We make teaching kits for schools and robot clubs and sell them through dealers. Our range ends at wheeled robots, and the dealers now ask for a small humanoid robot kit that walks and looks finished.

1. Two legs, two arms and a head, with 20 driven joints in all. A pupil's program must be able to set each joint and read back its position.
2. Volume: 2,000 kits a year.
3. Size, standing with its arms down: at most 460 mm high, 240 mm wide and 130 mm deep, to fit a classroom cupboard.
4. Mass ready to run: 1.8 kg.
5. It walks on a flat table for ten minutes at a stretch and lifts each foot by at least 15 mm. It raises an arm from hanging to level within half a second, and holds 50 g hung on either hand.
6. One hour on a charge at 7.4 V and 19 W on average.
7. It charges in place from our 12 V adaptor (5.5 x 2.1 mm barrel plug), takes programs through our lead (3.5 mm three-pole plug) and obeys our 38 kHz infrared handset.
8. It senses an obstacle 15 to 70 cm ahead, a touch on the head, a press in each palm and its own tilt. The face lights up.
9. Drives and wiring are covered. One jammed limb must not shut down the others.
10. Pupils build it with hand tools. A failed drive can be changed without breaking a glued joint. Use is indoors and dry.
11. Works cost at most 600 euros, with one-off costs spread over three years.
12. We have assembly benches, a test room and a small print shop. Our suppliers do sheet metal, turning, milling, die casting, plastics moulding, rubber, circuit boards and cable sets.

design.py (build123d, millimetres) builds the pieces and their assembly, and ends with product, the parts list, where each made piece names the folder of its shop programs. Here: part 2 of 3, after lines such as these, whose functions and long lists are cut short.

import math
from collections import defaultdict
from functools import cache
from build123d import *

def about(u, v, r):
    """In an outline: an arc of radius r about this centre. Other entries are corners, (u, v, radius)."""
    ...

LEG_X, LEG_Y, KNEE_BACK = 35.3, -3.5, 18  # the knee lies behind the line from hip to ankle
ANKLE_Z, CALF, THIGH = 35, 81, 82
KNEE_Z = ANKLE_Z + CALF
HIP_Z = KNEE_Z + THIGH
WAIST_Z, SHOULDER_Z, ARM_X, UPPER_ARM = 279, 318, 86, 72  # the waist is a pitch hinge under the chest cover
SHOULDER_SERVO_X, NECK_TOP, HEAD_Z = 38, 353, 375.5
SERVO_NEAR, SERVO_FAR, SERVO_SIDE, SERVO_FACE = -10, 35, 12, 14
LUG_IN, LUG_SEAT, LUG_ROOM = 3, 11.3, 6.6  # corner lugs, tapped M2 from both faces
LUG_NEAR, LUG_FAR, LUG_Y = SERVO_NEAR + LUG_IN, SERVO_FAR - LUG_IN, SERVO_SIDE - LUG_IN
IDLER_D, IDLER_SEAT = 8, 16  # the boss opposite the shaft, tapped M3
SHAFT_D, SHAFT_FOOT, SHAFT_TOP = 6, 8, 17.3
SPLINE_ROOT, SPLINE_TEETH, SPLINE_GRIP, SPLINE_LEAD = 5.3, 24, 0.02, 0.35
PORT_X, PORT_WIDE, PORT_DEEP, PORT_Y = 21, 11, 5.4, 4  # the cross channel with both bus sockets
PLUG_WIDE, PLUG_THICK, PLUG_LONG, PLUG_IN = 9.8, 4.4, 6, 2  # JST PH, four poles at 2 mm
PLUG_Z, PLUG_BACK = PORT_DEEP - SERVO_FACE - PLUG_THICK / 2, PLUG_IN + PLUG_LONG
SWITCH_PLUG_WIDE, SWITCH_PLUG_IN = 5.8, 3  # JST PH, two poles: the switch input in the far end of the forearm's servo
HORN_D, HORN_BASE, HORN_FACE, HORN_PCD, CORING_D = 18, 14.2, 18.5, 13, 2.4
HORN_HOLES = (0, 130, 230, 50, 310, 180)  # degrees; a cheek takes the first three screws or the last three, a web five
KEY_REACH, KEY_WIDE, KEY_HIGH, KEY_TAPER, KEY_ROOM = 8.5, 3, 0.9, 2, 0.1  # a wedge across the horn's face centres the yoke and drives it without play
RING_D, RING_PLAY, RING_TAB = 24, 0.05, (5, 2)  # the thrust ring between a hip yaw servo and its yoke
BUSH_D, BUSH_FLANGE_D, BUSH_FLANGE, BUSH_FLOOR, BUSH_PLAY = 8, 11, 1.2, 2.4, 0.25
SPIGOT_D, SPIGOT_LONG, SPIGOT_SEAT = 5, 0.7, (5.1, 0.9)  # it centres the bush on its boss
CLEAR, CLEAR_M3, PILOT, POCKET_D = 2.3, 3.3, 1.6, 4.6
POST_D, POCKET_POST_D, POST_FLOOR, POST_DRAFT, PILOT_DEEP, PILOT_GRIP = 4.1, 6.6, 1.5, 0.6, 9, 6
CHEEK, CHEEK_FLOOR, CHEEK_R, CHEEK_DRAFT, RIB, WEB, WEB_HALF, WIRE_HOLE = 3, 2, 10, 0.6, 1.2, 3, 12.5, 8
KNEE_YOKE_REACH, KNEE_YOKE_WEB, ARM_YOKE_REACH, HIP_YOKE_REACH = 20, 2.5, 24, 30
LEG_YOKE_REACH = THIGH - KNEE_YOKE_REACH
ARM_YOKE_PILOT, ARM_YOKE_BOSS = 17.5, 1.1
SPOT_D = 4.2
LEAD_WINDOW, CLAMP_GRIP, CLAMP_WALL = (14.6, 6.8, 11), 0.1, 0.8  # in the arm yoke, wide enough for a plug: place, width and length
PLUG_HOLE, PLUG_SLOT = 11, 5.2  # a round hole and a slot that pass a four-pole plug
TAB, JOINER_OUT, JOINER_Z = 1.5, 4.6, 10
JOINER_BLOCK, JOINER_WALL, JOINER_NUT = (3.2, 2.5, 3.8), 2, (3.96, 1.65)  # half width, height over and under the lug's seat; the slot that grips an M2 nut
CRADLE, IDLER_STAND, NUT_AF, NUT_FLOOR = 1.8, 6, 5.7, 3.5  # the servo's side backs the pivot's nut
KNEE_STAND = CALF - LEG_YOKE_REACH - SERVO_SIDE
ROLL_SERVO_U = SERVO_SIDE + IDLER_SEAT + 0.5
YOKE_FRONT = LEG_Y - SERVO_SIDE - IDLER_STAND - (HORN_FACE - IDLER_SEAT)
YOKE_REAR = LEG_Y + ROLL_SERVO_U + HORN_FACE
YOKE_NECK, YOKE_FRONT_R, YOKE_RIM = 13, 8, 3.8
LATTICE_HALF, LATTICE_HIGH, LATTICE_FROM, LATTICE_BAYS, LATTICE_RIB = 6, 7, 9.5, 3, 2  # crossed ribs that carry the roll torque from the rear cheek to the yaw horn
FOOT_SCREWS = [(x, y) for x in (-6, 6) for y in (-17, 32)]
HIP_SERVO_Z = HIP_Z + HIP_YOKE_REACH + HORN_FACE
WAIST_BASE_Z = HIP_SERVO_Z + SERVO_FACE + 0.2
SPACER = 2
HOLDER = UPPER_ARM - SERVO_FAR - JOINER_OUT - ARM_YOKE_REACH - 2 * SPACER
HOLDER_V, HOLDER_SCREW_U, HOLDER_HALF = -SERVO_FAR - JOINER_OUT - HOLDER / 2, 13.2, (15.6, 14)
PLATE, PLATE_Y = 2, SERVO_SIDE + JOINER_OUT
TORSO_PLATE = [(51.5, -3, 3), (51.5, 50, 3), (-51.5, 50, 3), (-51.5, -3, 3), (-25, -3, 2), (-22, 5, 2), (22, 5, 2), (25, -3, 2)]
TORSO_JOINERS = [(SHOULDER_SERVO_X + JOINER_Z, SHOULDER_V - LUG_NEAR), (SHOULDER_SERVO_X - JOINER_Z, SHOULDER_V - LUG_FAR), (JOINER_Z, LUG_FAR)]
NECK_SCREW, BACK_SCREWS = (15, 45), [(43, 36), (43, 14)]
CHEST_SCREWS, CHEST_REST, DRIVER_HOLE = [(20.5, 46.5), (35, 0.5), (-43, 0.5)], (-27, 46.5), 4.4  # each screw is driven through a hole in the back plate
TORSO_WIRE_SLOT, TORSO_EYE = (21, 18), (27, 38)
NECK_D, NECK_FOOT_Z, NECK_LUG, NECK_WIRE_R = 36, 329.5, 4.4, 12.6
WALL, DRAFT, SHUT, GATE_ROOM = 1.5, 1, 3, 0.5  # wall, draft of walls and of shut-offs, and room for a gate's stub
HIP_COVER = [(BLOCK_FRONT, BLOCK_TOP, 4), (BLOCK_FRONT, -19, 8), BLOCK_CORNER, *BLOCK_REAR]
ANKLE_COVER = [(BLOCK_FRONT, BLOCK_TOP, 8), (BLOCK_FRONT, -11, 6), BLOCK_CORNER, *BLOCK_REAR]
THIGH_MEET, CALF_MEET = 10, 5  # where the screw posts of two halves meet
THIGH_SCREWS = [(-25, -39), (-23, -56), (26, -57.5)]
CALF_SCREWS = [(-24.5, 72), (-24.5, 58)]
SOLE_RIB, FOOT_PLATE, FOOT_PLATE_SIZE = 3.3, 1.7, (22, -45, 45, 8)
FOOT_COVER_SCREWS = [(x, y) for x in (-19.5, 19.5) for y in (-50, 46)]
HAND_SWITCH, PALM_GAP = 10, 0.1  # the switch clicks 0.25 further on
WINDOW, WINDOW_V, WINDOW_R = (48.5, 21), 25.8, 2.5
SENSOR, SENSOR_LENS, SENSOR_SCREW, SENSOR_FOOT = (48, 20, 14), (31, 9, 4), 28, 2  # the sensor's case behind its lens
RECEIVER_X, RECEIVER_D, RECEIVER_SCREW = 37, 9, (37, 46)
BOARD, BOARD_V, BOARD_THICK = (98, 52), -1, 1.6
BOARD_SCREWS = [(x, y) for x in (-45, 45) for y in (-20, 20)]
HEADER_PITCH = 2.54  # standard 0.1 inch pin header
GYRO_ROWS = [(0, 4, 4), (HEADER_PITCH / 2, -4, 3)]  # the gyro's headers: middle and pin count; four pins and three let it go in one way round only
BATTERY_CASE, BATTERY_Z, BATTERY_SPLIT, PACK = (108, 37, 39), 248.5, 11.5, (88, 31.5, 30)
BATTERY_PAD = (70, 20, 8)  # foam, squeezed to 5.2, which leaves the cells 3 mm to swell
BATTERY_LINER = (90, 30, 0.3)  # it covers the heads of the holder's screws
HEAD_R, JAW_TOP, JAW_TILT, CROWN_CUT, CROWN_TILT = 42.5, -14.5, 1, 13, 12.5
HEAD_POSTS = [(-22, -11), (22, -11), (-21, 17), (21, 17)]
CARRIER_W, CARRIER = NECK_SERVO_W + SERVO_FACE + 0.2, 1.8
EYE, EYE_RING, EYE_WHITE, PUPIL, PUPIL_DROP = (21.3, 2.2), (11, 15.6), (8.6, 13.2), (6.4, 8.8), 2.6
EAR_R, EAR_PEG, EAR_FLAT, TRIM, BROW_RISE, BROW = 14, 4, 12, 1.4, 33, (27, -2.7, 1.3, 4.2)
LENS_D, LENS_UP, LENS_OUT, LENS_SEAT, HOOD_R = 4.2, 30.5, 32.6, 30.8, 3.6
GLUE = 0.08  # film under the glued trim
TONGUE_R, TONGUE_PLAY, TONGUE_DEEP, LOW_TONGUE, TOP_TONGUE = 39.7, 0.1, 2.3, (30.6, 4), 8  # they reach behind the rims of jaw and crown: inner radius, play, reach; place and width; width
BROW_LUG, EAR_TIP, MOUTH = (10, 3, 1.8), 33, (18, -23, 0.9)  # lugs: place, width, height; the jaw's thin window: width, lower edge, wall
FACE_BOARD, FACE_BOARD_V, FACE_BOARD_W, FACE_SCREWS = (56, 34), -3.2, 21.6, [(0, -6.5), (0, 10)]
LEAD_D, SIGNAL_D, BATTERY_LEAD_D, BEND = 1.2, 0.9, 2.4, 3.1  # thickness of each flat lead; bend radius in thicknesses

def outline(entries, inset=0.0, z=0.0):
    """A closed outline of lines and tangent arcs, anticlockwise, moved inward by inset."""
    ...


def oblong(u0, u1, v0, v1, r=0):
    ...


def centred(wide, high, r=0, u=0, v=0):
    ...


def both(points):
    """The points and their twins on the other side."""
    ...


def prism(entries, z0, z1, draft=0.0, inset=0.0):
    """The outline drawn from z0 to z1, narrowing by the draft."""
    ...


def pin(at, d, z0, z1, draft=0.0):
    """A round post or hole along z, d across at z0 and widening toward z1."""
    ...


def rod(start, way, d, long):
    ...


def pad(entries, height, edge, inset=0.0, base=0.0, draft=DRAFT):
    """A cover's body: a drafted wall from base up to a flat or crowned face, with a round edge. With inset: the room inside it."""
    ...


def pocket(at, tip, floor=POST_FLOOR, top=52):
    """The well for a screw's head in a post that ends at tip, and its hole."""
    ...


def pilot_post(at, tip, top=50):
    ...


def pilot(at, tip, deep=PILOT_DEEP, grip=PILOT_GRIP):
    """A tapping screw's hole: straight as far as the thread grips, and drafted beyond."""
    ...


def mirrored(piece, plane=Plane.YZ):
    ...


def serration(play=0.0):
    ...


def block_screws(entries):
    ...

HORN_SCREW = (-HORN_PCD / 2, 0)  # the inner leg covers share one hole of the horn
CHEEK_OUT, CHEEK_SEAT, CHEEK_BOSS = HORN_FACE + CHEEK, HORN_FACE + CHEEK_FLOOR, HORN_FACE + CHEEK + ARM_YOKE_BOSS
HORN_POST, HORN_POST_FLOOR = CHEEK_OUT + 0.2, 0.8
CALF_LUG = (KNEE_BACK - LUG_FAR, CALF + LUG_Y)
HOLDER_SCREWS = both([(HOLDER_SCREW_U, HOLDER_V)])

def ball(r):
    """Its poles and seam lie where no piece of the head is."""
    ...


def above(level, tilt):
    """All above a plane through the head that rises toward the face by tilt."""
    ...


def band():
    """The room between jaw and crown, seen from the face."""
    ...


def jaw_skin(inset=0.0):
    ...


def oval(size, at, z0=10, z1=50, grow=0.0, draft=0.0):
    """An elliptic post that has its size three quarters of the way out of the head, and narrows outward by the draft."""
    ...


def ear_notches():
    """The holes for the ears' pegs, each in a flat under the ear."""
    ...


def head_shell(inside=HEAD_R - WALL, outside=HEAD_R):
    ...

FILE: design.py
def tongue_ways(rear):
    """Where the tongues of the visor or the head's back stand: two at the jaw and one at the crown, each with the wall that it lies against."""
    wall, (u, wide) = HEAD_R - WALL, LOW_TONGUE
    tilt = math.radians(-CROWN_TILT if rear else CROWN_TILT)
    rim = wall * math.sin(tilt + math.asin(CROWN_CUT * math.cos(tilt) / wall))
    low = [(prism(centred(wide, 2 * TONGUE_DEEP, 0, side * u, JAW_TOP), 12, 50, -POST_DRAFT), Plane.XZ.location.inverse() * jaw_skin(WALL + TONGUE_PLAY)) for side in (1, -1)]
    return low + [(prism(centred(TOP_TONGUE, 2 * TONGUE_DEEP, v=rim), 26, 50, -POST_DRAFT), ball(wall - TONGUE_PLAY))]


def half_band(rear):
    """The visor's or the back's shell with its tongues: the crown's screws clamp both on the jaw."""
    room = (rear_band() if rear else band()) & prism(centred(100, 100), 0, 50)
    with BuildPart() as shell:
        add(head_shell() & room)
        for way, inside in tongue_ways(rear):
            add(way & room & head_shell(TONGUE_R, HEAD_R - WALL / 2))
            add((way & inside).cut(ball(TONGUE_R)))
    return shell.part


def make_visor():
    with BuildPart() as visor:
        add(half_band(False))
        add(prism(centred(MOUTH[0] + 10, RIB, v=JAW_TOP + 1), FACE_BOARD_W + 0.5, 50, -POST_DRAFT) & ball(HEAD_R - WALL / 2))  # keeps the mouth's light from the eyes
        add([pilot_post(at, FACE_BOARD_W) & ball(HEAD_R - WALL / 2) for at in FACE_SCREWS])
        add([*(oval(EYE_RING, at, grow=0.18) for at in both([EYE])), *ear_notches(), *(pilot(at, FACE_BOARD_W, 16) for at in FACE_SCREWS)], mode=Mode.SUBTRACT)
    return visor.part


def rear_band():
    return Rot(0, 180, 0) * band()


def make_head_back():
    with BuildPart() as shell:
        add(half_band(True))
        add(ear_notches(), mode=Mode.SUBTRACT)
    return shell.part


BROW_PLACE = Rot(90 - BROW_RISE, 0, 0)


def brow_notches():
    """In the crown's rim, for the brow's lugs."""
    u, wide, high = BROW_LUG
    return [BROW_PLACE * prism(oblong(side * u - wide / 2 - 0.1, side * u + wide / 2 + 0.1, -8, high - 0.5), HEAD_R - 5, HEAD_R + 1) for side in (1, -1)]


def make_crown():
    top = CARRIER_W + CARRIER
    with BuildPart() as crown:
        add(ball(HEAD_R))
        add(Plane.XZ * pad([about(0, LENS_UP, HOOD_R), (-HOOD_R - 1, LENS_UP - 7, 1), (HOOD_R + 1, LENS_UP - 7, 1)], LENS_OUT, 0, base=12, draft=0))  # the hood of the forehead lens
        add(ball(HEAD_R - WALL), mode=Mode.SUBTRACT)
        add(above(CROWN_CUT, CROWN_TILT), mode=Mode.INTERSECT)
        add([pilot_post(at, top) & ball(HEAD_R - WALL / 2) for at in HEAD_POSTS])
        add([rod((0, -LENS_SEAT, LENS_UP), (0, -1, 0), LENS_D + 0.3, 6), *brow_notches(), *(pilot(at, top, 16) for at in HEAD_POSTS)], mode=Mode.SUBTRACT)
    return crown.part


def make_forehead_lens():
    with BuildPart() as lens:
        Cylinder(LENS_D / 2, LENS_OUT - LENS_SEAT, align=(Align.CENTER, Align.CENTER, Align.MIN))
        fillet(lens.edges().sort_by(Axis.Z)[-1], 0.6)
    return lens.part


RING_BACK, EYE_SEAT = HEAD_R - WALL - 1.7, HEAD_R - WALL
PUPIL_AT = (EYE[0] - 0.2, EYE[1] - PUPIL_DROP)


@cache
def make_eye_ring_left():
    """A light guide: its rim stands in the visor, and its floor carries the white and the pupil."""
    with BuildPart() as ring:
        add(head_shell(RING_BACK, EYE_SEAT) & oval(EYE_RING, EYE, grow=0.8, draft=POST_DRAFT))
        fillet([edge for edge in ring.edges() if (edge @ 0.5).length < RING_BACK + 0.1], 0.55)
        add(head_shell(EYE_SEAT - 0.4, HEAD_R + 0.2) & oval(EYE_RING, EYE, draft=POST_DRAFT).cut(oval(EYE_WHITE, EYE, 5, 55, 0.2, -POST_DRAFT)))
    return ring.part


def make_eye_ring_right():
    return mirrored(make_eye_ring_left())


@cache
def make_eye_white_left():
    """An opaque mask that hides the lamps behind the ring."""
    with BuildPart() as white:
        add(head_shell(EYE_SEAT + GLUE, HEAD_R + 0.2) & oval(EYE_WHITE, EYE))
        add(oval(PUPIL, PUPIL_AT, grow=0.15), mode=Mode.SUBTRACT)
    return white.part


def make_eye_white_right():
    return mirrored(make_eye_white_left())


@cache
def make_pupil_left():
    with BuildPart() as pupil:
        add(head_shell(EYE_SEAT + GLUE, HEAD_R + 0.3) & oval(PUPIL, PUPIL_AT))
    return pupil.part


def make_pupil_right():
    return mirrored(make_pupil_left())


def make_ear():
    """Its peg is a light pipe: the cone turns the light of a lamp on the face board's back out through the seam of the head."""
    with BuildPart() as ear:
        add(head_shell(HEAD_R + GLUE, HEAD_R + TRIM) & pin((0, 0), 2 * EAR_R, 20, 50))
        add(ball(HEAD_R + GATE_ROOM - 0.1) & pin((0, 0), EAR_FLAT, HEAD_R + 1, HEAD_R - 2, SHUT), mode=Mode.SUBTRACT)  # room for the gate stubs of visor and head back
        add(pin((0, 0), EAR_PEG, HEAD_R + 0.5, EAR_TIP, -POST_DRAFT))
        chamfer(ear.edges().sort_by(Axis.Z)[0], 1.4)
    return ear.part


def make_brow():
    half, low, end, high = BROW
    with BuildPart() as brow:
        with BuildSketch(Plane.XY.offset(20)):
            with BuildLine():
                ThreePointArc((-half, end), (0, low), (half, end))
                ThreePointArc((-half, end + RIB), (0, high), (half, end + RIB))
                Line((half, end), (half, end + RIB))
                Line((-half, end), (-half, end + RIB))
            make_face()
        extrude(amount=30)
        add(head_shell(HEAD_R + GLUE, HEAD_R + TRIM), mode=Mode.INTERSECT)
        add([prism(centred(*BROW_LUG[1:], u=side * BROW_LUG[0], v=BROW_LUG[2] / 2 - 0.6), 20, 50) & head_shell(HEAD_R - 1.2, HEAD_R + 0.6) for side in (1, -1)])
    return brow.part


# Skeleton: a yoke's web lies on z = 0, its cheeks stand toward +z, and its hinge axis runs along x; all but the hip yokes

def between_cheeks(x0, x1, web, reach):
    """The room in a yoke, drafted from the web up; it is x0 to x1 wide at the horn's lower screws."""
    narrow, wide = ((z - reach + HORN_PCD / 2) * math.tan(math.radians(CHEEK_DRAFT)) for z in (web, reach + 25))
    corners = [(x0 - narrow, web), (x1 + narrow, web), (x1 + wide, reach + 25), (x0 - wide, reach + 25)]
    return Solid.extrude(Face(Wire.make_polygon([(x, -60, z) for x, z in corners])), (0, 120, 0))


def horn_spots(angles=HORN_HOLES):
    return [(HORN_PCD / 2 * math.cos(math.radians(a)), HORN_PCD / 2 * math.sin(math.radians(a))) for a in angles]


def horn_pattern(middle=BUSH_D + BUSH_PLAY):
    with BuildSketch() as holes:
        Circle(middle / 2)
        with Locations(*horn_spots()):
            Circle(CLEAR / 2)
    return holes.sketch


def key_wedge(start, end, v=0):
    """The outline of the horn's key, which widens toward +v."""
    half = lambda along: KEY_WIDE / 2 + along * math.tan(math.radians(KEY_TAPER))
    return [(half(start), v + start, 0), (half(end), v + end, 0), (-half(end), v + end, 0), (-half(start), v + start, 0)]


def key_way(side, inner, reach):
    """The groove in a cheek's inner face: its wide end leads the horn's key in, and the wedge stops it on the axis."""
    deep = inner + KEY_HIGH + KEY_ROOM
    wedge = Plane.YZ * prism(key_wedge(-KEY_REACH - KEY_ROOM, CHEEK_R + 2, reach), side * (inner - 1), side * (inner + CHEEK))
    return (wedge & between_cheeks(-deep, deep, 0, reach)).solid()


def key_pocket():
    return prism(key_wedge(-KEY_REACH - KEY_ROOM, KEY_REACH + 0.4), -1, KEY_HIGH + KEY_ROOM)


def web_cuts(thick=WEB):
    """A web's seat on a horn: the key's pocket, the holes and their spot faces."""
    holes = [Solid.extrude(Pos(0, 0, -1) * face, (0, 0, thick + 2)) for face in horn_pattern(6).faces()]
    return [key_pocket(), *holes, *(pin(at, SPOT_D, CHEEK_FLOOR, thick + 1) for at in horn_spots())]


def cheek_cuts(profile, reach, inner, ribs=(), screwed=True):
    """A cheek's ribbed pocket and its holes, as (across, up, along the axis)."""
    holes = horn_pattern() if screwed else Face(Wire.make_circle((BUSH_D + BUSH_PLAY) / 2))
    hollow = prism(profile, inner + CHEEK_FLOOR, inner + CHEEK + 1, 0, RIB)
    return [*(hollow.cut(*ribs) if ribs else hollow).solids(), *(Solid.extrude(Pos(0, reach, inner - 1) * face, (0, 0, CHEEK + 1)) for face in holes.faces())]


def yoke_room(web, reach):
    return between_cheeks(-HORN_FACE, HORN_FACE, web, reach).fuse(*(key_way(side, HORN_FACE, reach) for side in (1, -1)))


def yoke(profile, reach, web, ribs=()):
    """A U bracket that takes a servo with its horn and bush, either way round."""
    cuts = [Plane.YZ * cut for cut in cheek_cuts(profile, reach, HORN_FACE, ribs)]
    with BuildPart() as bracket:
        add(Plane.YZ * prism(profile, -CHEEK_OUT, CHEEK_OUT))
        add(yoke_room(web, reach), mode=Mode.SUBTRACT)
        add(cuts + [cut.mirror(Plane.YZ) for cut in cuts], mode=Mode.SUBTRACT)
    return bracket.part


def straight_cheek(reach):
    return [(WEB_HALF, 0, 0), about(0, reach, CHEEK_R), (-WEB_HALF, 0, 0)]


def cross_rib(v, thick=RIB):
    return prism(centred(80, thick, v=v), 0, 60)


def make_leg_yoke():
    """U bracket type 4: the long yoke of thigh and calf."""
    with BuildPart() as bracket:
        add(yoke(straight_cheek(LEG_YOKE_REACH), LEG_YOKE_REACH, WEB, [cross_rib(v) for v in (13, 25, 38, 50)]))
        with BuildSketch():
            SlotOverall(30, 8)
            with GridLocations(2 * JOINER_Z, 2 * LUG_Y, 2, 2):
                Circle(CLEAR / 2)
        extrude(amount=WEB, mode=Mode.SUBTRACT)
        with BuildSketch(Plane.XY.offset(CHEEK_FLOOR)), GridLocations(2 * JOINER_Z, 2 * LUG_Y, 2, 2):
            RegularPolygon(2.15, 6, major_radius=False)  # traps an M2 nut
        extrude(amount=WEB, mode=Mode.SUBTRACT)
    return bracket.part


def make_knee_yoke():
    """U bracket type 1: its web reaches forward under the thigh's yoke."""
    front = -KNEE_BACK - WEB_HALF
    profile = [(5.6, 0, 0), (5.5, 4, 0), about(0, KNEE_YOKE_REACH, CHEEK_R), (front + 0.5, KNEE_YOKE_WEB + 1.5, 0), (front, 0, 0)]
    with BuildPart() as bracket:
        add(yoke(profile, KNEE_YOKE_REACH, KNEE_YOKE_WEB, [cross_rib(7)]))
        with BuildSketch(), Locations((0, -KNEE_BACK)):
            SlotOverall(30, 8)
        extrude(amount=KNEE_YOKE_WEB, mode=Mode.SUBTRACT)
        with Locations((0, -KNEE_BACK, KNEE_YOKE_WEB)), GridLocations(2 * JOINER_Z, 2 * LUG_Y, 2, 2):
            CounterSinkHole(CLEAR / 2, 2.25, KNEE_YOKE_WEB, 90)
    return bracket.part


def make_arm_yoke():
    """U bracket type 2: on the shoulder horn, and at the elbow."""
    spot = ARM_YOKE_REACH - ARM_YOKE_PILOT
    with BuildPart() as bracket:
        add(yoke(straight_cheek(ARM_YOKE_REACH), ARM_YOKE_REACH, WEB, [cross_rib(spot, 4.4)]))
        add([rod((side * CHEEK_OUT, 0, spot), (side, 0, 0), POST_D, ARM_YOKE_BOSS) for side in (1, -1)])
        add(rod((-CHEEK_BOSS, 0, spot), (1, 0, 0), PILOT, 2 * CHEEK_BOSS), mode=Mode.SUBTRACT)
        with BuildSketch(), GridLocations(2 * JOINER_Z, 2 * LUG_Y, 2, 2):
            Circle(CLEAR / 2)
        extrude(amount=WEB, mode=Mode.SUBTRACT)
        with BuildSketch(Plane.XY.offset(POST_FLOOR)), GridLocations(2 * JOINER_Z, 2 * LUG_Y, 2, 2):
            Circle(POCKET_D / 2)
        extrude(amount=WEB, mode=Mode.SUBTRACT)
        add([*web_cuts(), *(lead_window(side * LEAD_WINDOW[0]) for side in (1, -1))], mode=Mode.SUBTRACT)
    return bracket.part


def lead_window(u=0, grow=0.0):
    return prism(centred(*LEAD_WINDOW[1:], 1.2, u), 0, WEB, -2, -grow)


CLAMP_LANE = LEAD_WINDOW[1] / 2 - CLAMP_WALL - LEAD_D / 2


def make_cable_clamp():
    """A soft wedge that is slid over a lead and pressed into the yoke's window, once the plug has passed: it grips the lead and keeps it off the edges."""
    with BuildPart() as clamp:
        add(lead_window(grow=CLAMP_GRIP))
        with BuildSketch():
            with Locations((CLAMP_LANE, -2 * LEAD_D)):
                Rectangle(LEAD_D, LEAD_WINDOW[2], align=(Align.CENTER, Align.MIN))
            with Locations((-1.2, 0)):
                SlotOverall(7.5, 1.8, rotation=90)
        extrude(amount=WEB, mode=Mode.SUBTRACT)
    return clamp.part


def hip_yoke_room(web):
    return between_cheeks(YOKE_FRONT, YOKE_REAR, web, HIP_YOKE_REACH).fuse(key_way(1, YOKE_REAR, HIP_YOKE_REACH))


def lattice():
    """Crossed ribs on the web, between the horn's screws and the rear cheek."""
    bay = (YOKE_REAR - LATTICE_FROM) / LATTICE_BAYS
    turn = math.degrees(math.atan2(2 * LATTICE_HALF, bay))
    rib = prism(centred(2 * bay, LATTICE_RIB), WEB - 0.5, LATTICE_HIGH, DRAFT)
    ribs = [Pos(LATTICE_FROM + (k + 0.5) * bay, 0) * Rot(0, 0, side * turn) * rib for k in range(LATTICE_BAYS) for side in (1, -1)]
    return ribs[0].fuse(*ribs[1:]) & prism(oblong(LATTICE_FROM - 0.5, YOKE_REAR + 1, -LATTICE_HALF - 0.2, LATTICE_HALF + 0.2), WEB - 1, LATTICE_HIGH + 1, DRAFT)


def make_hip_yoke():
    """U bracket type 3: the roll yoke of hip and ankle, with cross-braced cheeks and web."""
    neck, half = YOKE_NECK / 2, SERVO_SIDE
    braces = [Pos(0, v) * Rot(0, 0, turn) * cross_rib(0, 1) for v in (9.5, 16) for turn in (-28, 28)] + [cross_rib(HIP_YOKE_REACH - CHEEK_R + 0.2), cross_rib(3.5, 6)]
    with BuildPart() as bracket:
        for inner, r, shoulder, facing in ((YOKE_REAR, CHEEK_R, 5.5, Plane.YZ), (-YOKE_FRONT, YOKE_FRONT_R, 4.4, Plane((0, 0, 0), x_dir=(0, -1, 0), z_dir=(-1, 0, 0)))):
            waist = HIP_YOKE_REACH - math.sqrt(r * r - neck * neck) - 1
            side = [(half, 0, 0), (half - 0.2, shoulder - 0.5, 1), (neck + 0.2, shoulder, 1), (neck, waist, 1.5)]
            profile = [*side, about(0, HIP_YOKE_REACH, r), *((-u, v, fillet_r) for u, v, fillet_r in side[::-1])]
            add(facing * prism(profile, inner - 0.5, inner + CHEEK))
            add([facing * cut for cut in cheek_cuts(profile, HIP_YOKE_REACH, inner, braces, r == CHEEK_R)], mode=Mode.SUBTRACT)
        add(hip_yoke_room(WEB), mode=Mode.SUBTRACT)
        add(Plane.YZ * prism([(half, 0, 0), (half - 0.1, YOKE_RIM, 0), (half - 1.8, YOKE_RIM, 0), (half - 2, WEB, 0), (2 - half, WEB, 0), (1.8 - half, YOKE_RIM, 0), (0.1 - half, YOKE_RIM, 0), (-half, 0, 0)], YOKE_FRONT - 0.2, YOKE_REAR + 0.2))
        add([lattice(), *(pin((y, x), 4.8, 6, 1, DRAFT) for x, y in FOOT_SCREWS)])
        add([*web_cuts(), *(pin((y, x), PILOT, -1, LATTICE_HIGH + 1) for x, y in FOOT_SCREWS)], mode=Mode.SUBTRACT)
    return bracket.part


WAIST_REACH = WAIST_Z - WAIST_BASE_Z
WAIST_LUGS = both([(LEG_X - LUG_FAR, -LUG_Y), (LEG_X - LUG_FAR, LUG_Y), (LEG_X - LUG_NEAR, -LUG_Y)])
LUG_DROP = SERVO_FACE + 0.2 - LUG_SEAT

def make_waist_yoke():
    """Its web joins the two hip yaw servos into the pelvis."""
    cheeks = [(CHEEK_OUT + 0.3, 1), (CHEEK_OUT - 0.1, WAIST_REACH + 12), (0.1 - CHEEK_OUT, WAIST_REACH + 12), (-CHEEK_OUT - 0.3, 1)]
    with BuildPart() as bracket:
        add(Plane.YZ * prism(straight_cheek(WAIST_REACH), -30, 30) & Plane.XZ * prism([(*at, 0) for at in cheeks], -20, 20))
        add(yoke_room(WEB, WAIST_REACH), mode=Mode.SUBTRACT)
        add(prism(centred(2 * (LEG_X - SERVO_NEAR) + 3, 27, 4), 0, WEB))
        add([pin(at, POCKET_POST_D + 0.3, -LUG_DROP, 1) for at in WAIST_LUGS])
        add([hole for at in WAIST_LUGS for hole in pocket(at, -LUG_DROP, top=5)], mode=Mode.SUBTRACT)
        with BuildSketch():
            with Locations(*both([(LEG_X, 0)])):
                Circle(IDLER_D / 2 + 0.3)
            with Locations(*both([(LEG_X - LUG_NEAR, LUG_Y)])):
                Circle(2.5)
        extrude(amount=WEB, mode=Mode.SUBTRACT)
        with BuildSketch(Plane.YZ), Locations((0, WAIST_REACH)):
            add(horn_pattern())
        extrude(amount=CHEEK_OUT, both=True, mode=Mode.SUBTRACT)
        add([rod((side * CHEEK_SEAT, 0, WAIST_REACH), (side, 0, 0), 2 * (CHEEK_R - RIB), 4) for side in (1, -1)], mode=Mode.SUBTRACT)
    return bracket.part


def cradle():
    """A plate on a servo's long side, with an ear in each corner; y runs along the servo."""
    wide, waist, y0, y1 = LUG_SEAT + TAB, 8, LUG_NEAR + 1, LUG_FAR - 1.2
    side = [(wide, y0, 0), (wide, PORT_X - 7, 0), (waist, PORT_X - 3, 1), (waist, PORT_X + 2.5, 1), (wide, PORT_X + 3, 0), (wide, y1, 0)]
    ears = [[(LUG_NEAR + 3.3, -CRADLE, 0), (LUG_NEAR + 3.3, LUG_IN - 1, 0), about(LUG_NEAR, LUG_IN, 3), (y0, -CRADLE, 0)], [(y1, -CRADLE, 0), about(LUG_FAR, LUG_IN, 3), (LUG_FAR - 3.3, LUG_IN - 1, 0), (LUG_FAR - 3.3, -CRADLE, 0)]]
    with BuildPart() as plate:
        add(prism(side + [(-x, y, r) for x, y, r in side[::-1]], -CRADLE, 0))
        add([Plane.YZ * prism(ear, x, x + TAB) for ear in ears for x in (LUG_SEAT, -wide)])
        add([rod((-20, y, LUG_IN), (1, 0, 0), CLEAR, 40) for y in (LUG_NEAR, LUG_FAR)], mode=Mode.SUBTRACT)
    return plate.part


def make_idler_plate():
    """It carries the roll axis's bush in front of the pitch servo."""
    with BuildPart() as plate:
        add(cradle())
        add(pin((0, 0), 10, -IDLER_STAND, -1, 2))
        add(prism([(NUT_AF / math.sqrt(3) * math.cos(k * math.pi / 3), NUT_AF / math.sqrt(3) * math.sin(k * math.pi / 3), 0) for k in range(6)], NUT_FLOOR - IDLER_STAND, 1, -DRAFT), mode=Mode.SUBTRACT)
        add([pin((0, 0), CLEAR_M3, -IDLER_STAND - 1, 0), pin((0, 0), SPIGOT_SEAT[0], -IDLER_STAND - 1, SPIGOT_SEAT[1] - IDLER_STAND), pin((0, 14), WIRE_HOLE, -3, 1)], mode=Mode.SUBTRACT)
    return plate.part


KNEE_POSTS = both([(JOINER_Z, KNEE_BACK - LUG_Y), (JOINER_Z, KNEE_BACK + LUG_Y)])


def make_knee_plate():
    """It holds the knee servo on the calf's yoke."""
    with BuildPart() as plate:
        add(cradle())
        add([pin(at, 4.6, -KNEE_STAND, -1, DRAFT) for at in KNEE_POSTS])
        add([prism(centred(2 * JOINER_Z, RIB + 0.2, v=y), -1, 0.5 - KNEE_STAND, POST_DRAFT) for _, y in KNEE_POSTS[::2]])
        add([*(pin(at, PILOT, -KNEE_STAND - 1, 1) for at in KNEE_POSTS), pin((0, KNEE_BACK), WIRE_HOLE, -3, 1)], mode=Mode.SUBTRACT)
    return plate.part


JOINER_FACE = LUG_IN + JOINER_OUT
JOINER_DROP = LUG_SEAT - JOINER_Z
PLAIN_FACE = ROLL_SERVO_U - LUG_SEAT - LUG_Y
PLAIN_DROP = LUG_SEAT - LUG_Y


def joiner_tab(long):
    with BuildSketch() as tab:
        add(Face(outline([(long, -LUG_IN, 0), (long, LUG_IN, 0), (-LUG_IN, LUG_IN, 2.5), (-LUG_IN, -LUG_IN, 2.5)])))
        Circle(CLEAR / 2, mode=Mode.SUBTRACT)
    return tab.sketch


def joiner_slot():
    """The nut's slot, open from below, and a notch behind it for the screw's tip."""
    (wide, thick), wall = JOINER_NUT, JOINER_FACE - JOINER_WALL
    low, flank = -JOINER_BLOCK[2] - 1, wide / 2 / math.sqrt(3)
    hexagon = [(wide / 2, low, 0), (wide / 2, flank - JOINER_DROP, 0), (0, 2 * flank - JOINER_DROP + 0.04, 0), (-wide / 2, flank - JOINER_DROP, 0), (-wide / 2, low, 0)]
    return Plane.YZ * prism(hexagon, wall - thick, wall).fuse(prism(oblong(-CLEAR / 2, CLEAR / 2, low, 0), LUG_IN - 0.5, wall - 0.5))


def make_l_joiner():
    """Its tab is screwed into a servo's corner, and its block holds a steel nut for a plate's screw."""
    half, high, low = JOINER_BLOCK
    with BuildPart() as joiner:
        extrude(joiner_tab(JOINER_FACE - 1), amount=TAB)
        add([prism(oblong(LUG_IN + 0.05, JOINER_FACE, -half, half), 0, z, POST_DRAFT) for z in (high, -low)])
        add([joiner_slot(), rod((JOINER_FACE - JOINER_WALL - 0.5, 0, -JOINER_DROP), (1, 0, 0), CLEAR, 4)], mode=Mode.SUBTRACT)
    return joiner.part


def make_plain_joiner():
    """It joins the corners of two crossed servos."""
    with BuildPart() as joiner:
        extrude(joiner_tab(PLAIN_FACE), amount=TAB)
        add(Plane.YZ * prism([(LUG_IN, 0, 0), (-LUG_IN, 0, 0), (0.1 - LUG_IN, -PLAIN_DROP - 2.8, 2.4), (LUG_IN - 0.1, -PLAIN_DROP - 2.8, 2.4)], PLAIN_FACE - TAB, PLAIN_FACE))
        add(rod((LUG_IN, 0, -PLAIN_DROP), (1, 0, 0), CLEAR, 8), mode=Mode.SUBTRACT)
    return joiner.part


def make_universal_plate():
    with BuildPart() as plate:
        with BuildSketch():
            RectangleRounded(24, 26, 1.5)
            Circle(WIRE_HOLE / 2, mode=Mode.SUBTRACT)
            with GridLocations(LUG_Y, JOINER_Z, 3, 3):
                Circle(CLEAR / 2, mode=Mode.SUBTRACT)
        extrude(amount=SPACER)
        with BuildSketch(Plane.XY.offset(SPACER - 0.8)), GridLocations(0, 12, 1, 2):  # wire grooves
            Rectangle(26, 1.4)
        extrude(amount=1, mode=Mode.SUBTRACT)
    return plate.part


def make_upper_arm_holder():
    """A spacer whose arms take the screws of the upper arm's covers."""
    half_u, half_w = HOLDER_HALF
    side = [(half_u, -half_w, 0.5), (half_u, -4, 1), (11, -3, 1), (11, 3, 1), (half_u, 4, 1), (half_u, half_w, 0.5)]
    with BuildPart() as holder:
        add(prism(side + [(-x, -y, r) for x, y, r in side], 0, HOLDER, POST_DRAFT))
        add(prism(centred(12, 24, 2), CHEEK_FLOOR, HOLDER + 1), mode=Mode.SUBTRACT)
        with BuildSketch():
            Circle(WIRE_HOLE / 2)
            with GridLocations(2 * LUG_Y, 2 * JOINER_Z, 2, 2):
                Circle(CLEAR / 2)
        extrude(amount=HOLDER, mode=Mode.SUBTRACT)
        add([rod((u, half_w - 7, HOLDER / 2), (0, 1, 0), PILOT, 9) for u, _ in HOLDER_SCREWS], mode=Mode.SUBTRACT)
    return holder.part


def make_torso_plate():
    """Front and back are alike; z points away from the servos."""
    pilots = both([(SENSOR_SCREW, WINDOW_V), *BACK_SCREWS])
    with BuildPart() as plate:
        add(prism(TORSO_PLATE, 0, PLATE))
        add([pin(at, POST_D, 0.5 - JOINER_OUT, 1, DRAFT) for at in pilots])
        add(prism(centred(18, 1.6, v=9), 1, 0.1 - JOINER_OUT, DRAFT))  # bears on the waist servo
        with BuildSketch(Plane.XY.offset(-JOINER_OUT)):
            with Locations(*both([*TORSO_JOINERS, NECK_SCREW, RECEIVER_SCREW]), *CHEST_SCREWS):
                Circle(CLEAR / 2)
            with Locations(*((-u, v) for u, v in CHEST_SCREWS)):
                Circle(DRIVER_HOLE / 2)
            with Locations(*pilots):
                Circle(PILOT / 2)
            with Locations(*both([TORSO_WIRE_SLOT])):
                SlotOverall(30, 9)
            with Locations(*both([TORSO_EYE]), (0, 38)):
                Circle(PLUG_HOLE / 2)
        extrude(amount=JOINER_OUT + PLATE, mode=Mode.SUBTRACT)
    return plate.part


NECK_HIGH = NECK_TOP - NECK_FOOT_Z
NECK_LUGS = both([(NECK_SCREW[0], side * (PLATE_Y - NECK_LUG / 2)) for side in (1, -1)])
NECK_PILOT_Z = WAIST_Z + NECK_SCREW[1] - NECK_FOOT_Z


def neck_tube(inset=0.0):
    return pin((0, 0), NECK_D - 0.8 - 2 * inset, NECK_HIGH - inset, -bool(inset), DRAFT)


def make_neck():
    """The head's lead swings in an arc slot, through which its plug passes."""
    with BuildPart() as neck:
        add([neck_tube(), prism(centred(2 * NECK_SCREW[0] + NECK_LUG + 1, 2 * PLATE_Y, 1), 0, CHEEK_FLOOR)])
        add([prism(centred(NECK_LUG, NECK_LUG, 0, *at), 0, NECK_PILOT_Z - 2.6, POST_DRAFT) for at in NECK_LUGS])
        add(neck_tube(CHEEK_FLOOR), mode=Mode.SUBTRACT)
        with BuildSketch(Plane.XY.offset(NECK_HIGH - 3)):
            SlotArc(Edge.make_circle(NECK_WIRE_R, start_angle=-92, end_angle=92), PLUG_SLOT)
        extrude(amount=4, mode=Mode.SUBTRACT)
        fillet(neck.faces().sort_by(Axis.Z)[-1].inner_wires()[0].edges(), 0.7)
        add([Pos(0, 0, NECK_HIGH) * Rot(0, 180, 0) * cut for cut in web_cuts(CHEEK_FLOOR)], mode=Mode.SUBTRACT)
        add([rod((x, -20, NECK_PILOT_Z), (0, 1, 0), PILOT, 40) for x, _ in NECK_LUGS[:2]], mode=Mode.SUBTRACT)
    return neck.part


CARRIER_LUGS = both([(LUG_Y, LUG_NEAR), (LUG_Y, LUG_FAR)])


def make_head_carrier():
    """It holds the neck servo, and is clamped between the posts of jaw and crown."""
    side = [(26, -15.8, 3.5), (25, 21, 3.5), (14, 24, 3), (12.8, 35.8, 3.6)]
    with BuildPart() as carrier:
        add(prism(side + [(-x, y, r) for x, y, r in side[::-1]], 0, CARRIER))
        add([pin(at, POCKET_POST_D, -LUG_DROP, 1) for at in CARRIER_LUGS])
        add([hole for at in CARRIER_LUGS for hole in pocket(at, -LUG_DROP, top=5)], mode=Mode.SUBTRACT)
        with BuildSketch():
            Circle(IDLER_D / 2 + 0.3)
            with Locations(*HEAD_POSTS):
                Circle(CLEAR / 2)
            with Locations(*both([(17, 3)])):
                Circle(WIRE_HOLE / 2)
        extrude(amount=CARRIER, mode=Mode.SUBTRACT)
    return carrier.part


def make_foot_plate():
    half, toe, heel, cut = FOOT_PLATE_SIZE
    side = [(half - cut, toe, 2), (half, toe + cut, 2), (half, heel - cut, 2), (half - cut, heel, 2)]
    rim = side + [(-x, y, r) for x, y, r in side[::-1]]
    with BuildPart() as plate:
        add(prism(rim, 0, 3))
        add([prism(rim, FOOT_PLATE, 4, 0, RIB), prism(oblong(-12.5, 12.5, heel - 5, heel + 1), FOOT_PLATE, 4)], mode=Mode.SUBTRACT)
        with BuildSketch():
            with Locations(*FOOT_SCREWS):
                Circle(CLEAR / 2)
            with Locations((0, 3), (0, 15)):
                Circle(WIRE_HOLE / 2)
        extrude(amount=FOOT_PLATE, mode=Mode.SUBTRACT)
    return plate.part


def horn(face, spare=()):
    """A disc that presses onto the servo's spline, with a key and holes for tapping screws; z as in the servo."""
    with BuildPart() as disc:
        add(pin((0, 0), HORN_D - 2 * (face - HORN_BASE) * math.tan(math.radians(DRAFT)), face, HORN_BASE, DRAFT))
        add(prism(key_wedge(-KEY_REACH, KEY_REACH), face, face + KEY_HIGH))
        add([prism(serration(-SPLINE_GRIP), HORN_BASE - 1, SHAFT_TOP), pin((0, 0), SPLINE_ROOT - 0.2, HORN_BASE + SPLINE_LEAD + 0.2, HORN_BASE - 0.1, 45)], mode=Mode.SUBTRACT)
        add([pin((0, 0), 7, HORN_FACE, face + 2, DRAFT), pin((0, 0), 2.9, HORN_BASE, face)], mode=Mode.SUBTRACT)
        add([pilot(at, face, HORN_BASE - face - 0.5, HORN_FACE - HORN_BASE) for at in horn_spots(HORN_HOLES + spare)], mode=Mode.SUBTRACT)
        add([pin(at, CORING_D, face - WALL, HORN_BASE - 1, POST_DRAFT) for at in horn_spots((90, 270))], mode=Mode.SUBTRACT)
    return disc.part


LONG_HORN_FACE = ARM_X - ARM_YOKE_REACH - SHOULDER_SERVO_X
BUSH_LONG = CHEEK_SEAT + 0.3 - IDLER_SEAT


def make_horn():
    return horn(HORN_FACE)


def make_shoulder_horn():
    return horn(LONG_HORN_FACE, (25, 155, 205, 335))


def make_thrust_ring():
    """The hip yoke's web runs on it, so that the leg's tilting moment goes into the servo's case and not into its shaft; z as in the servo."""
    wide, drop = RING_TAB
    with BuildPart() as ring:
        add(pin((0, 0), RING_D, HORN_FACE - RING_PLAY, SERVO_FACE, -POST_DRAFT))
        add(prism(oblong(0.5 - RING_D / 2, SERVO_NEAR - 0.1, -wide / 2, wide / 2), SERVO_FACE, SERVO_FACE - drop, POST_DRAFT))  # keys it on the case's end
        add([pin((0, 0), HORN_D + 0.4, HORN_FACE, SERVO_FACE - 1, POST_DRAFT), *(pin(at, POCKET_POST_D - 1, SERVO_FACE - 1, SERVO_FACE + 0.8) for at in SERVO_LUGS[:2])], mode=Mode.SUBTRACT)
    return ring.part


def make_bush():
    """The idler pivot, 0.25 under its hole."""
    with BuildPart() as bush:
        add(pin((0, 0), BUSH_D - 0.1, 0, BUSH_LONG, POST_DRAFT))
        chamfer(bush.edges().sort_by(Axis.Z)[0], 0.4)
        add(pin((0, 0), BUSH_FLANGE_D, BUSH_LONG, BUSH_LONG + BUSH_FLANGE))
        add(pin((0, 0), SPIGOT_D, -SPIGOT_LONG, 0))
        add([pin((0, 0), 5.9, BUSH_FLOOR, 8), pin((0, 0), CLEAR_M3, -1, 4)], mode=Mode.SUBTRACT)
    return bush.part


# Boards

def make_controller_board():
    with BuildPart() as board:
        with BuildSketch():
            with Locations((0, BOARD_V)):
                RectangleRounded(*BOARD, 4)
            with Locations(*BOARD_SCREWS):
                Circle(1.1, mode=Mode.SUBTRACT)
        extrude(amount=BOARD_THICK)
    return board.part


def make_face_board():
    with BuildPart() as board:
        with BuildSketch():
            with Locations((0, FACE_BOARD_V)):
                RectangleRounded(*FACE_BOARD, 4)
            with Locations(*FACE_SCREWS):
                Circle(1.1, mode=Mode.SUBTRACT)
        extrude(amount=BOARD_THICK)
    return board.part


# Bought parts

SERVO_LUGS = [(x, y) for x in (LUG_NEAR, LUG_FAR) for y in (-LUG_Y, LUG_Y)]
LUG_THREAD, IDLER_THREAD = 7, 7


def servo_case():
    body = oblong(SERVO_NEAR, SERVO_FAR, -SERVO_SIDE, SERVO_SIDE, LUG_IN)
    with BuildPart() as case:
        add(prism(body, -SERVO_FACE, SERVO_FACE))
        for side in (1, -1):
            with BuildSketch(Plane.XY.offset(side * LUG_SEAT)), Locations(*SERVO_LUGS):
                Rectangle(2 * (LUG_ROOM - LUG_IN), 2 * (LUG_ROOM - LUG_IN))
            extrude(amount=side * 4, mode=Mode.SUBTRACT)
            add([pin(at, 2, side * LUG_SEAT, side * (LUG_SEAT - LUG_THREAD)) for at in SERVO_LUGS], mode=Mode.SUBTRACT)
            add(prism(centred(PORT_WIDE, 10, 0, PORT_X, side * (PORT_Y + 5)), -SERVO_FACE, PORT_DEEP - SERVO_FACE), mode=Mode.SUBTRACT)
            add(prism(centred(PLUG_WIDE, 2 * PLUG_IN, 0, PORT_X, side * PORT_Y), PORT_DEEP - SERVO_FACE - PLUG_THICK, PORT_DEEP - SERVO_FACE), mode=Mode.SUBTRACT)
        add(pin((0, 0), IDLER_D, -IDLER_SEAT, -SERVO_FACE))
        add([pin((0, 0), 3, -IDLER_SEAT, IDLER_THREAD - IDLER_SEAT), pin((0, 0), SPIGOT_SEAT[0], -IDLER_SEAT, SPIGOT_SEAT[1] - IDLER_SEAT), pin((0, 0), SHAFT_D + 0.1, SHAFT_FOOT, SERVO_FACE)], mode=Mode.SUBTRACT)
        add(prism(centred(15, 19, 1, 19), SERVO_FACE - 0.3, SERVO_FACE), mode=Mode.SUBTRACT)
    return case.part


def make_servo_case():
    return servo_case()


def make_forearm_servo_case():
    with BuildPart() as case:
        add(servo_case())
        add(Plane.YZ * prism(centred(SWITCH_PLUG_WIDE, PLUG_THICK), SERVO_FAR - SWITCH_PLUG_IN, SERVO_FAR), mode=Mode.SUBTRACT)
    return case.part


def servo_output():
    with BuildPart() as shaft:
        add(prism(serration(), HORN_BASE, SHAFT_TOP) & pin((0, 0), SHAFT_D - 2 * SPLINE_LEAD - 0.1, SHAFT_TOP, SHAFT_FOOT, 45))
        add(pin((0, 0), SHAFT_D, SHAFT_FOOT, HORN_BASE))
        add(pin((0, 0), 2, SHAFT_FOOT + 1, SHAFT_TOP), mode=Mode.SUBTRACT)
    return shaft.part


def make_servo_output():
    return servo_output()


def make_forearm_servo_output():
    return servo_output()


def make_hip_roll_servo_case():
    return servo_case()


def make_hip_roll_servo_output():
    return servo_output()


def make_plug(wide=PLUG_WIDE):
    with BuildPart() as plug:
        Box(wide + 0.04, PLUG_THICK, PLUG_LONG, align=(Align.CENTER, Align.CENTER, Align.MIN))
        chamfer(plug.faces().sort_by(Axis.Z)[0].edges(), 0.3)
    return plug.part


def pan_screw(d, long, head_d, head_high, point):
    with BuildPart() as screw:
        with BuildSketch(Plane.XZ):
            Polygon((0, -long), (point[0] / 2, -long), (d / 2, point[1] - long), (d / 2, 0), (head_d / 2, 0), (head_d / 2, 0.5 * head_high), (0.32 * head_d, head_high), (0, head_high), align=None)
        revolve(axis=Axis.Z)
        with BuildSketch(Plane.XY.offset(head_high)):
            Rectangle(0.52 * head_d, 0.13 * head_d)
            Rectangle(0.13 * head_d, 0.52 * head_d)
        extrude(amount=-0.55 * head_high, mode=Mode.SUBTRACT)
    return screw.part


def make_tapping_screw(d=2, long=6):
    return pan_screw(d, long, 1.9 * d, 0.83 * d, (0.2 * d, 0.8 * d))


def make_machine_screw(d=2, long=6):
    return pan_screw(d, long, {2: 4, 3: 5.6}[d], 0.8 * d, (0.75 * d, 0.12 * d))


def make_countersunk_screw(long=8):
    with BuildPart() as screw:
        with BuildSketch(Plane.XZ):
            Polygon((0, -long), (0.8, -long), (1, 0.2 - long), (1, -1.24), (2.24, 0), (0, 0), align=None)
        revolve(axis=Axis.Z)
    return screw.part


def make_nut(d=2):
    with BuildPart() as nut:
        with BuildSketch():
            RegularPolygon({2: 4, 3: 5.5}[d] / 2, 6, major_radius=False)
            Circle(d / 2, mode=Mode.SUBTRACT)
        extrude(amount=0.8 * d)
    return nut.part


def make_battery():
    with BuildPart() as pack:
        Box(*PACK, align=(Align.CENTER, Align.CENTER, Align.MIN))
        fillet(pack.edges().filter_by(Axis.X), 4)
    return pack.part


def make_battery_pad():
    with BuildPart() as foam:
        Box(*BATTERY_PAD, align=(Align.CENTER, Align.CENTER, Align.MAX))
    return foam.part


def make_battery_liner():
    with BuildPart() as liner:
        Box(*BATTERY_LINER, align=(Align.CENTER, Align.CENTER, Align.MIN))
    return liner.part


def make_distance_sensor():
    with BuildPart() as sensor:
        add(pad(centred(*SENSOR[:2], 2.5), SENSOR[2], 1.5, base=SENSOR_FOOT, draft=0))
        add(prism(centred(*SENSOR_LENS[:2], 0.8), SENSOR[2], SENSOR[2] + SENSOR_LENS[2]))
        add([prism(centred(8.5, 6, 2.9, side * (SENSOR_SCREW - 1.2)), 0, SENSOR_FOOT + 1) for side in (1, -1)])
        add([pin(at, CLEAR, 0, 4) for at in both([(SENSOR_SCREW, 0)])], mode=Mode.SUBTRACT)
        add([pin(at, 6.5, SENSOR[2] + SENSOR_LENS[2] - 0.6, 20) for at in both([(10, 0)])], mode=Mode.SUBTRACT)
    return sensor.part


RECEIVER_Z = WAIST_Z + TORSO_PLATE[1][1] + 0.2


def make_remote_receiver():
    with BuildPart() as receiver:
        add(pin((0, 0), RECEIVER_D, 0, 11.6))
        fillet(receiver.edges().sort_by(Axis.Z)[-1], 2.8)
        add([prism(oblong(-6, 6, -PLATE_Y, 8, 1), 0, 4), prism(oblong(-3, 3, -PLATE_Y, -SERVO_SIDE - 0.1), -7, 0)])
        add(rod((0, -20, WAIST_Z + RECEIVER_SCREW[1] - RECEIVER_Z), (0, 1, 0), PILOT, 10), mode=Mode.SUBTRACT)
    return receiver.part


def make_hand_switch():
    """A 6 x 6 push switch; its button points to -z."""
    # The button gives 0.25, but is drawn in one with its body, as are the controller's switches
    with BuildPart() as switch:
        add([prism(centred(6, 6), -3.5, 0), pin((0, 0), 3.5, -3.5, -HAND_SWITCH)])
    return switch.part


def make_gyro_module():
    with BuildPart() as module:
        headers = [prism(centred(pins * HEADER_PITCH, HEADER_PITCH, u=u, v=v), 0, 6) for u, v, pins in GYRO_ROWS]
        add([*headers, prism(centred(22, 12), 6, 7), prism(centred(6, 6, u=-6), 7, 8)])
    return module.part


def make_touch_foil():
    with BuildPart() as foil:
        add(head_shell(HEAD_R - WALL - 0.3, HEAD_R - WALL - GLUE) & pin((0, 3), 28, 20, 50))
    return foil.part


# Where each copy lies, which link carries it, and how it gets there

X, Y, Z = Vector(1, 0, 0), Vector(0, 1, 0), Vector(0, 0, 1)
places, bodies, joins, joints, drives = defaultdict(list), defaultdict(list, pelvis=[]), [], [], []
servos, outputs, horns = {}, {}, {}
STALL, LASTING, SPEED = 1.2, 0.4, 360  # N m, N m and degrees a second at 7.4 V; the lasting torque is an estimate, a third of stall
HIP_ROLL_DRIVE = {"rated": 0.78, "peak": 2.35, "speed": 400}  # the stronger servo, likewise
ARMS_OUT = {"left shoulder roll": 90, "right shoulder roll": 90}
CLEARED_BY = {  # moves that make room first
    "left elbow": ARMS_OUT, "right elbow": ARMS_OUT, "left hip pitch": {"waist pitch": -10}, "right hip pitch": {"waist pitch": -10},
    "left hip roll": {**ARMS_OUT, "right hip roll": 25}, "right hip roll": {**ARMS_OUT, "left hip roll": 25},
    "left hip yaw": {**ARMS_OUT, "left hip roll": 35, "right hip roll": 20, "right hip yaw": -18}, "right hip yaw": {**ARMS_OUT, "right hip roll": 35, "left hip roll": 20, "left hip yaw": -18}}


def frame(origin, x=X, z=Z):
    return Plane(origin, x_dir=x, z_dir=z).location


def toward(at, way=Z):
    return (at * Pos(way)).position - at.position


def rough(vector):
    return [round(value, 3) for value in vector]


def put(piece, at, body):
    places[piece].append(at)
    bodies[body].append(f"{piece}-{len(places[piece])}")
    return bodies[body][-1]


def step(names, way=None, travel=None):
    names = [names] if isinstance(names, str) else names
    return {"put": names, **({"from": rough(way), "travel": travel} if way else {})}


def fit(piece, at, body, way=None, travel=60):
    return step(put(piece, at, body), way, travel)


def group(name, steps, way=None, travel=100):
    return [{"group": name, "steps": steps}, step("@" + name, way, travel)]


def screws(kind, at, spots, seat, body, side=1):
    """Screws along z of the frame at, their heads at the height seat; side -1 mirrors them below it."""
    names = [put(kind, at * frame((*spot, side * seat), X, Z * side), body) for spot in spots]
    return step(names, toward(at) * side, int(kind.split("x")[-1]) + 3)


def plug_in(kind, socket, case, body):
    plug = fit(kind, socket, body, toward(socket), 12)
    joins.append([plug["put"][0], case, "press"])  # a friction lock that pulls out by hand
    return plug


def servo(joint, at, on, moves, limits, axis, carried=False, way=None, leads=(1, -1), kind="Servo"):
    """One driven axis, with a plug on each side named in leads. The case lies on the link before the joint, or, if carried, on the link that moves."""
    holder, driven = (moves, on) if carried else (on, moves)
    case, output = put(f"{kind} case", at, holder), put(f"{kind} output", at, driven)
    servos[joint], outputs[joint] = (at, holder), (output, driven)
    plugs = [plug_in("Servo plug", at * frame((PORT_X, side * PLUG_IN, PLUG_Z), X, Y * side), case, holder) for side in leads]
    if kind == "Forearm servo":
        plugs.append(plug_in("Switch plug", at * frame((SERVO_FAR - SWITCH_PLUG_IN, 0, 0), Y, X), case, holder))
    joints.append({"name": joint, "type": "hinge", "on": on, "moves": moves, "at": rough(at.position), "axis": rough(axis), "range": list(limits)})
    if joint in CLEARED_BY:
        joints[-1]["after"] = CLEARED_BY[joint]
    drives.append({"joint": joint, "by": [output, case] if carried else [case, output], "rated": LASTING, "peak": STALL, "speed": SPEED})
    if kind == "Hip roll servo":
        drives[-1].update(HIP_ROLL_DRIVE)
    return group(f"{joint} servo", [step([case, output]), *plugs], way, 30)


def fit_horn(joint, wide_end, piece="Horn"):
    """The horn is pressed on with the servo at its zero, the wide end of its key toward the yoke's mouth."""
    at, (output, body) = servos[joint][0], outputs[joint]
    horns[joint] = frame(at.position, wide_end.cross(toward(at)), toward(at))
    joins.append([put(piece, horns[joint], body), output, "press"])
    return step(joins[-1][0], toward(at), 15)


def on_horn(joint, count=3, face=HORN_FACE):
    """The horn's centre screw, and the screws that hold a cheek or web to the horn; the hole in front stays free for a leg cover's screw."""
    at, body = horns[joint], outputs[joint][1]
    angles = HORN_HOLES[-count:] if toward(at, X).Y < -0.5 else HORN_HOLES[:count]
    return [screws("Tapping 2.6x8", at, [(0, 0)], HORN_FACE, body), screws("Tapping 2x6", at, horn_spots(angles), face + CHEEK_FLOOR, body)]


def clamp_in(yoke_at, turn, body):
    """The clamp in the rear window of the arm yoke that was placed last."""
    joins.append([put("Cable clamp", yoke_at * Pos(LEAD_WINDOW[0], 0, 0) * Rot(0, 0, turn), body), f"Arm yoke-{len(places['Arm yoke'])}", "press"])
    return step(joins[-1][0], toward(yoke_at), 8)


def on_bush(at, body, seat=IDLER_SEAT):
    """The pivot opposite a horn."""
    # Its screw, like all machine screws here, is ordered with a nylon locking patch
    bush = at * frame((0, 0, -seat), X, -Z)
    return [fit("Bush", bush, body, toward(bush), 12), screws("Screw M3x8", bush, [(0, 0)], BUSH_FLOOR, body)]


def joiners(at, corners, body):
    """L joiners on a servo, each with its nut pressed in: (x, y, face, the way its block points) for each."""
    steps = []
    for x, y, face, way in corners:
        seat = at * frame((x, y, face * LUG_SEAT), way, Z * face)
        joiner, nut = put("L joiner", seat, body), put("Nut M2", seat * frame((JOINER_FACE - JOINER_WALL, 0, -JOINER_DROP), Z, -X), body)
        joins.append([nut, joiner, "press"])
        steps += group(f"{joiner} with its nut", [step(joiner), step(nut, -toward(seat), 8)], toward(seat), 15) + [screws("Screw M2x6", at, [(x, y)], LUG_SEAT + TAB, body, face)]
    return steps


def crossed_pair(name, s, centre, up, body, pitch, roll):
    """The two servos of a hip or ankle; pitch and roll: (joint, on, moves, limits, axis, carried). The hip's chain ends at its pitch servo, the ankle's at its roll servo."""
    pitch_at, roll_at = frame(centre, Z * up, X * -s), frame(centre + Y * ROLL_SERVO_U, Z * up, Y)
    sides = frame(centre, Y, X)
    lugs = [(LUG_Y, up * x) for x in (LUG_NEAR, LUG_FAR)]
    steps = servo(roll[0], roll_at, *roll[1:], leads=(s,) if up > 0 else (1, -1), kind="Servo" if up > 0 else "Hip roll servo")
    steps.append(step([put("Plain joiner", sides * frame((*lug, side * LUG_SEAT), X, Z * side), body) for lug in lugs for side in (1, -1)], -Y, 15))
    steps.append(screws("Screw M2x6", roll_at, SERVO_LUGS, LUG_SEAT + TAB, body, -1))
    steps += servo(pitch[0], pitch_at, *pitch[1:], way=-Y, leads=(1, -1) if up > 0 else (s,))
    plate = frame(centre - Y * SERVO_SIDE, X * -up, Y)
    steps += group(f"{name} idler plate", [fit("Idler plate", plate, body), fit("Nut M3", plate * Pos(0, 0, NUT_FLOOR - IDLER_STAND), body, Y, 12)], -Y, 20)
    steps += [screws("Screw M2x6", sides, [*lugs, (-LUG_Y, up * LUG_NEAR)], LUG_SEAT + TAB, body, side) for side in (1, -1)]
    return steps, pitch_at, roll_at


def close_block(kind, centre, up, body):
    at = frame(centre, Y, X * -up)
    steps = [fit(f"{kind} cover top", at, body, toward(at), 30), fit(f"{kind} cover bottom", at, body, -toward(at), 30)]
    steps += [screws("Screw M2x8", at, [(-LUG_Y, -LUG_FAR)], LUG_SEAT + TAB + POST_FLOOR, body, side) for side in (1, -1)]
    return steps + [screws("Tapping 2x8", at, block_screws(ANKLE_COVER if up > 0 else HIP_COVER), POST_FLOOR, body, -1)]

def leg(s, side):
    """One leg from the sole up to the hip yaw servo; s is 1 for the left and -1 for the right."""
    foot, ankle, calf, thigh, hip, fork = (f"{side} {link}" for link in ("foot", "ankle block", "calf", "thigh", "hip block", "hip yoke"))
    sole, ankle_at, knee_at, hip_at = (Vector(s * LEG_X, y, z) for y, z in ((0, 0), (LEG_Y, ANKLE_Z), (LEG_Y + KNEE_BACK, KNEE_Z), (LEG_Y, HIP_Z)))
    roll_seat = ROLL_SERVO_U + SERVO_SIDE + IDLER_STAND

    at = frame(sole)
    steps = [fit("Hip yoke", frame(sole + Z * (SOLE_RIB + FOOT_PLATE), Y), foot), fit("Foot plate", at * Pos(0, 0, SOLE_RIB), foot, -Z, 10), fit("Foot bottom", at, foot, -Z, 10)]
    steps += [screws("Tapping 2x8", at, FOOT_SCREWS, POST_FLOOR - SOLE_RIB, foot, -1), fit("Foot top", at, foot, Z, 50), screws("Tapping 2x6", at, FOOT_COVER_SCREWS, POST_FLOOR - SOLE_RIB, foot, -1)]

    # Toe down, the shin meets the ankle block beyond 30
    block, pitch_at, roll_at = crossed_pair(ankle, s, ankle_at, 1, ankle, (f"{side} ankle pitch", calf, ankle, (-60, 30), X, True), (f"{side} ankle roll", ankle, foot, (-25, 25), Y * -s))
    block += [fit_horn(f"{side} ankle roll", Z), fit_horn(f"{side} ankle pitch", -Z)]
    steps += group(ankle, block, Z, 30) + on_horn(f"{side} ankle roll") + on_bush(roll_at, ankle, roll_seat) + close_block("Ankle", ankle_at, 1, ankle)

    knee, at = frame(knee_at, -Y, X * -s), frame(ankle_at, Y, X)
    fork_at = frame(ankle_at + Z * LEG_YOKE_REACH, X, -Z)
    bone = [*servo(f"{side} knee", knee, thigh, calf, (0, 120), X, True), fit_horn(f"{side} knee", -Z), fit("Knee plate", frame(knee_at - Z * SERVO_SIDE, -X, Z), calf, -Z, 15)]
    bone += [screws("Screw M2x6", at, [(KNEE_BACK - x, CALF - LUG_Y) for x in (LUG_NEAR, LUG_FAR)], LUG_SEAT + TAB, calf, face) for face in (1, -1)]
    web_holes = both([(JOINER_Z, LUG_Y), (JOINER_Z, -LUG_Y)])
    bone += [fit("Leg yoke", fork_at, calf, -Z, 15), screws("Tapping 2x6", fork_at, web_holes, CHEEK_FLOOR, calf)]
    steps += group(calf, bone, Z, 60) + on_horn(f"{side} ankle pitch") + on_bush(pitch_at, ankle)
    steps += [fit(f"Calf outer {side}", at, calf, X * s, 40), fit(f"Calf inner {side}", at, calf, X * -s, 40), screws("Tapping 2x8", at, CALF_SCREWS, POST_FLOOR - CALF_MEET, calf, -s)]
    steps += [screws("Screw M2x6", at, [CALF_LUG], LUG_SEAT + POST_FLOOR, calf, face) for face in (1, -1)] + [screws("Tapping 2x8", at, [HORN_SCREW], HORN_POST + HORN_POST_FLOOR, calf, -s)]

    fork_at = frame(hip_at - Z * LEG_YOKE_REACH)
    bone = [fit("Leg yoke", fork_at, thigh), fit("Knee yoke", frame(knee_at + Z * KNEE_YOKE_REACH, -X, -Z), thigh, -Z, 15), screws("Countersunk M2x8", fork_at, web_holes, KNEE_YOKE_WEB, thigh, -1)]
    bone.append(step([put("Nut M2", fork_at * Pos(*spot, CHEEK_FLOOR), thigh) for spot in web_holes], Z, 10))
    steps += group(thigh, bone, Z, 40) + on_horn(f"{side} knee") + on_bush(knee, calf)

    yaw_at = frame((s * LEG_X, 0, HIP_SERVO_Z), X * -s, -Z)
    top = [*servo(f"{side} hip yaw", yaw_at, "pelvis", fork, (-45, 45), Z * s), *joiners(yaw_at, [(LUG_NEAR, s * LUG_Y, face, Y * s) for face in (1, -1)], "pelvis")]
    top += [fit_horn(f"{side} hip yaw", X), fit("Thrust ring", yaw_at, "pelvis", -Z, 10), fit("Hip yoke", frame(yaw_at.position - Z * HORN_FACE, Y, -Z), fork, -Z, 15), *on_horn(f"{side} hip yaw", 5)]
    block, pitch_at, roll_at = crossed_pair(hip, s, hip_at, -1, hip, (f"{side} hip pitch", hip, thigh, (-30, 90), -X), (f"{side} hip roll", fork, hip, (-10, 45), Y * -s, True))
    block += [fit_horn(f"{side} hip roll", -Z), fit_horn(f"{side} hip pitch", Z)]
    top += group(hip, block, -Z, 30) + on_horn(f"{side} hip roll") + on_bush(roll_at, hip, roll_seat) + close_block("Hip", hip_at, -1, hip)
    steps += group(fork, top, Z, 60) + on_horn(f"{side} hip pitch") + on_bush(pitch_at, hip)
    at = frame(hip_at, Y, X)
    steps += [fit(f"Thigh outer {side}", at, thigh, X * s, 60), fit(f"Thigh inner {side}", at, thigh, X * -s, 40)]
    return steps + [screws("Tapping 2x8", at, THIGH_SCREWS, POST_FLOOR - THIGH_MEET, thigh, -s), screws("Tapping 2x8", at, [HORN_SCREW], HORN_POST + HORN_POST_FLOOR, thigh, -s)]
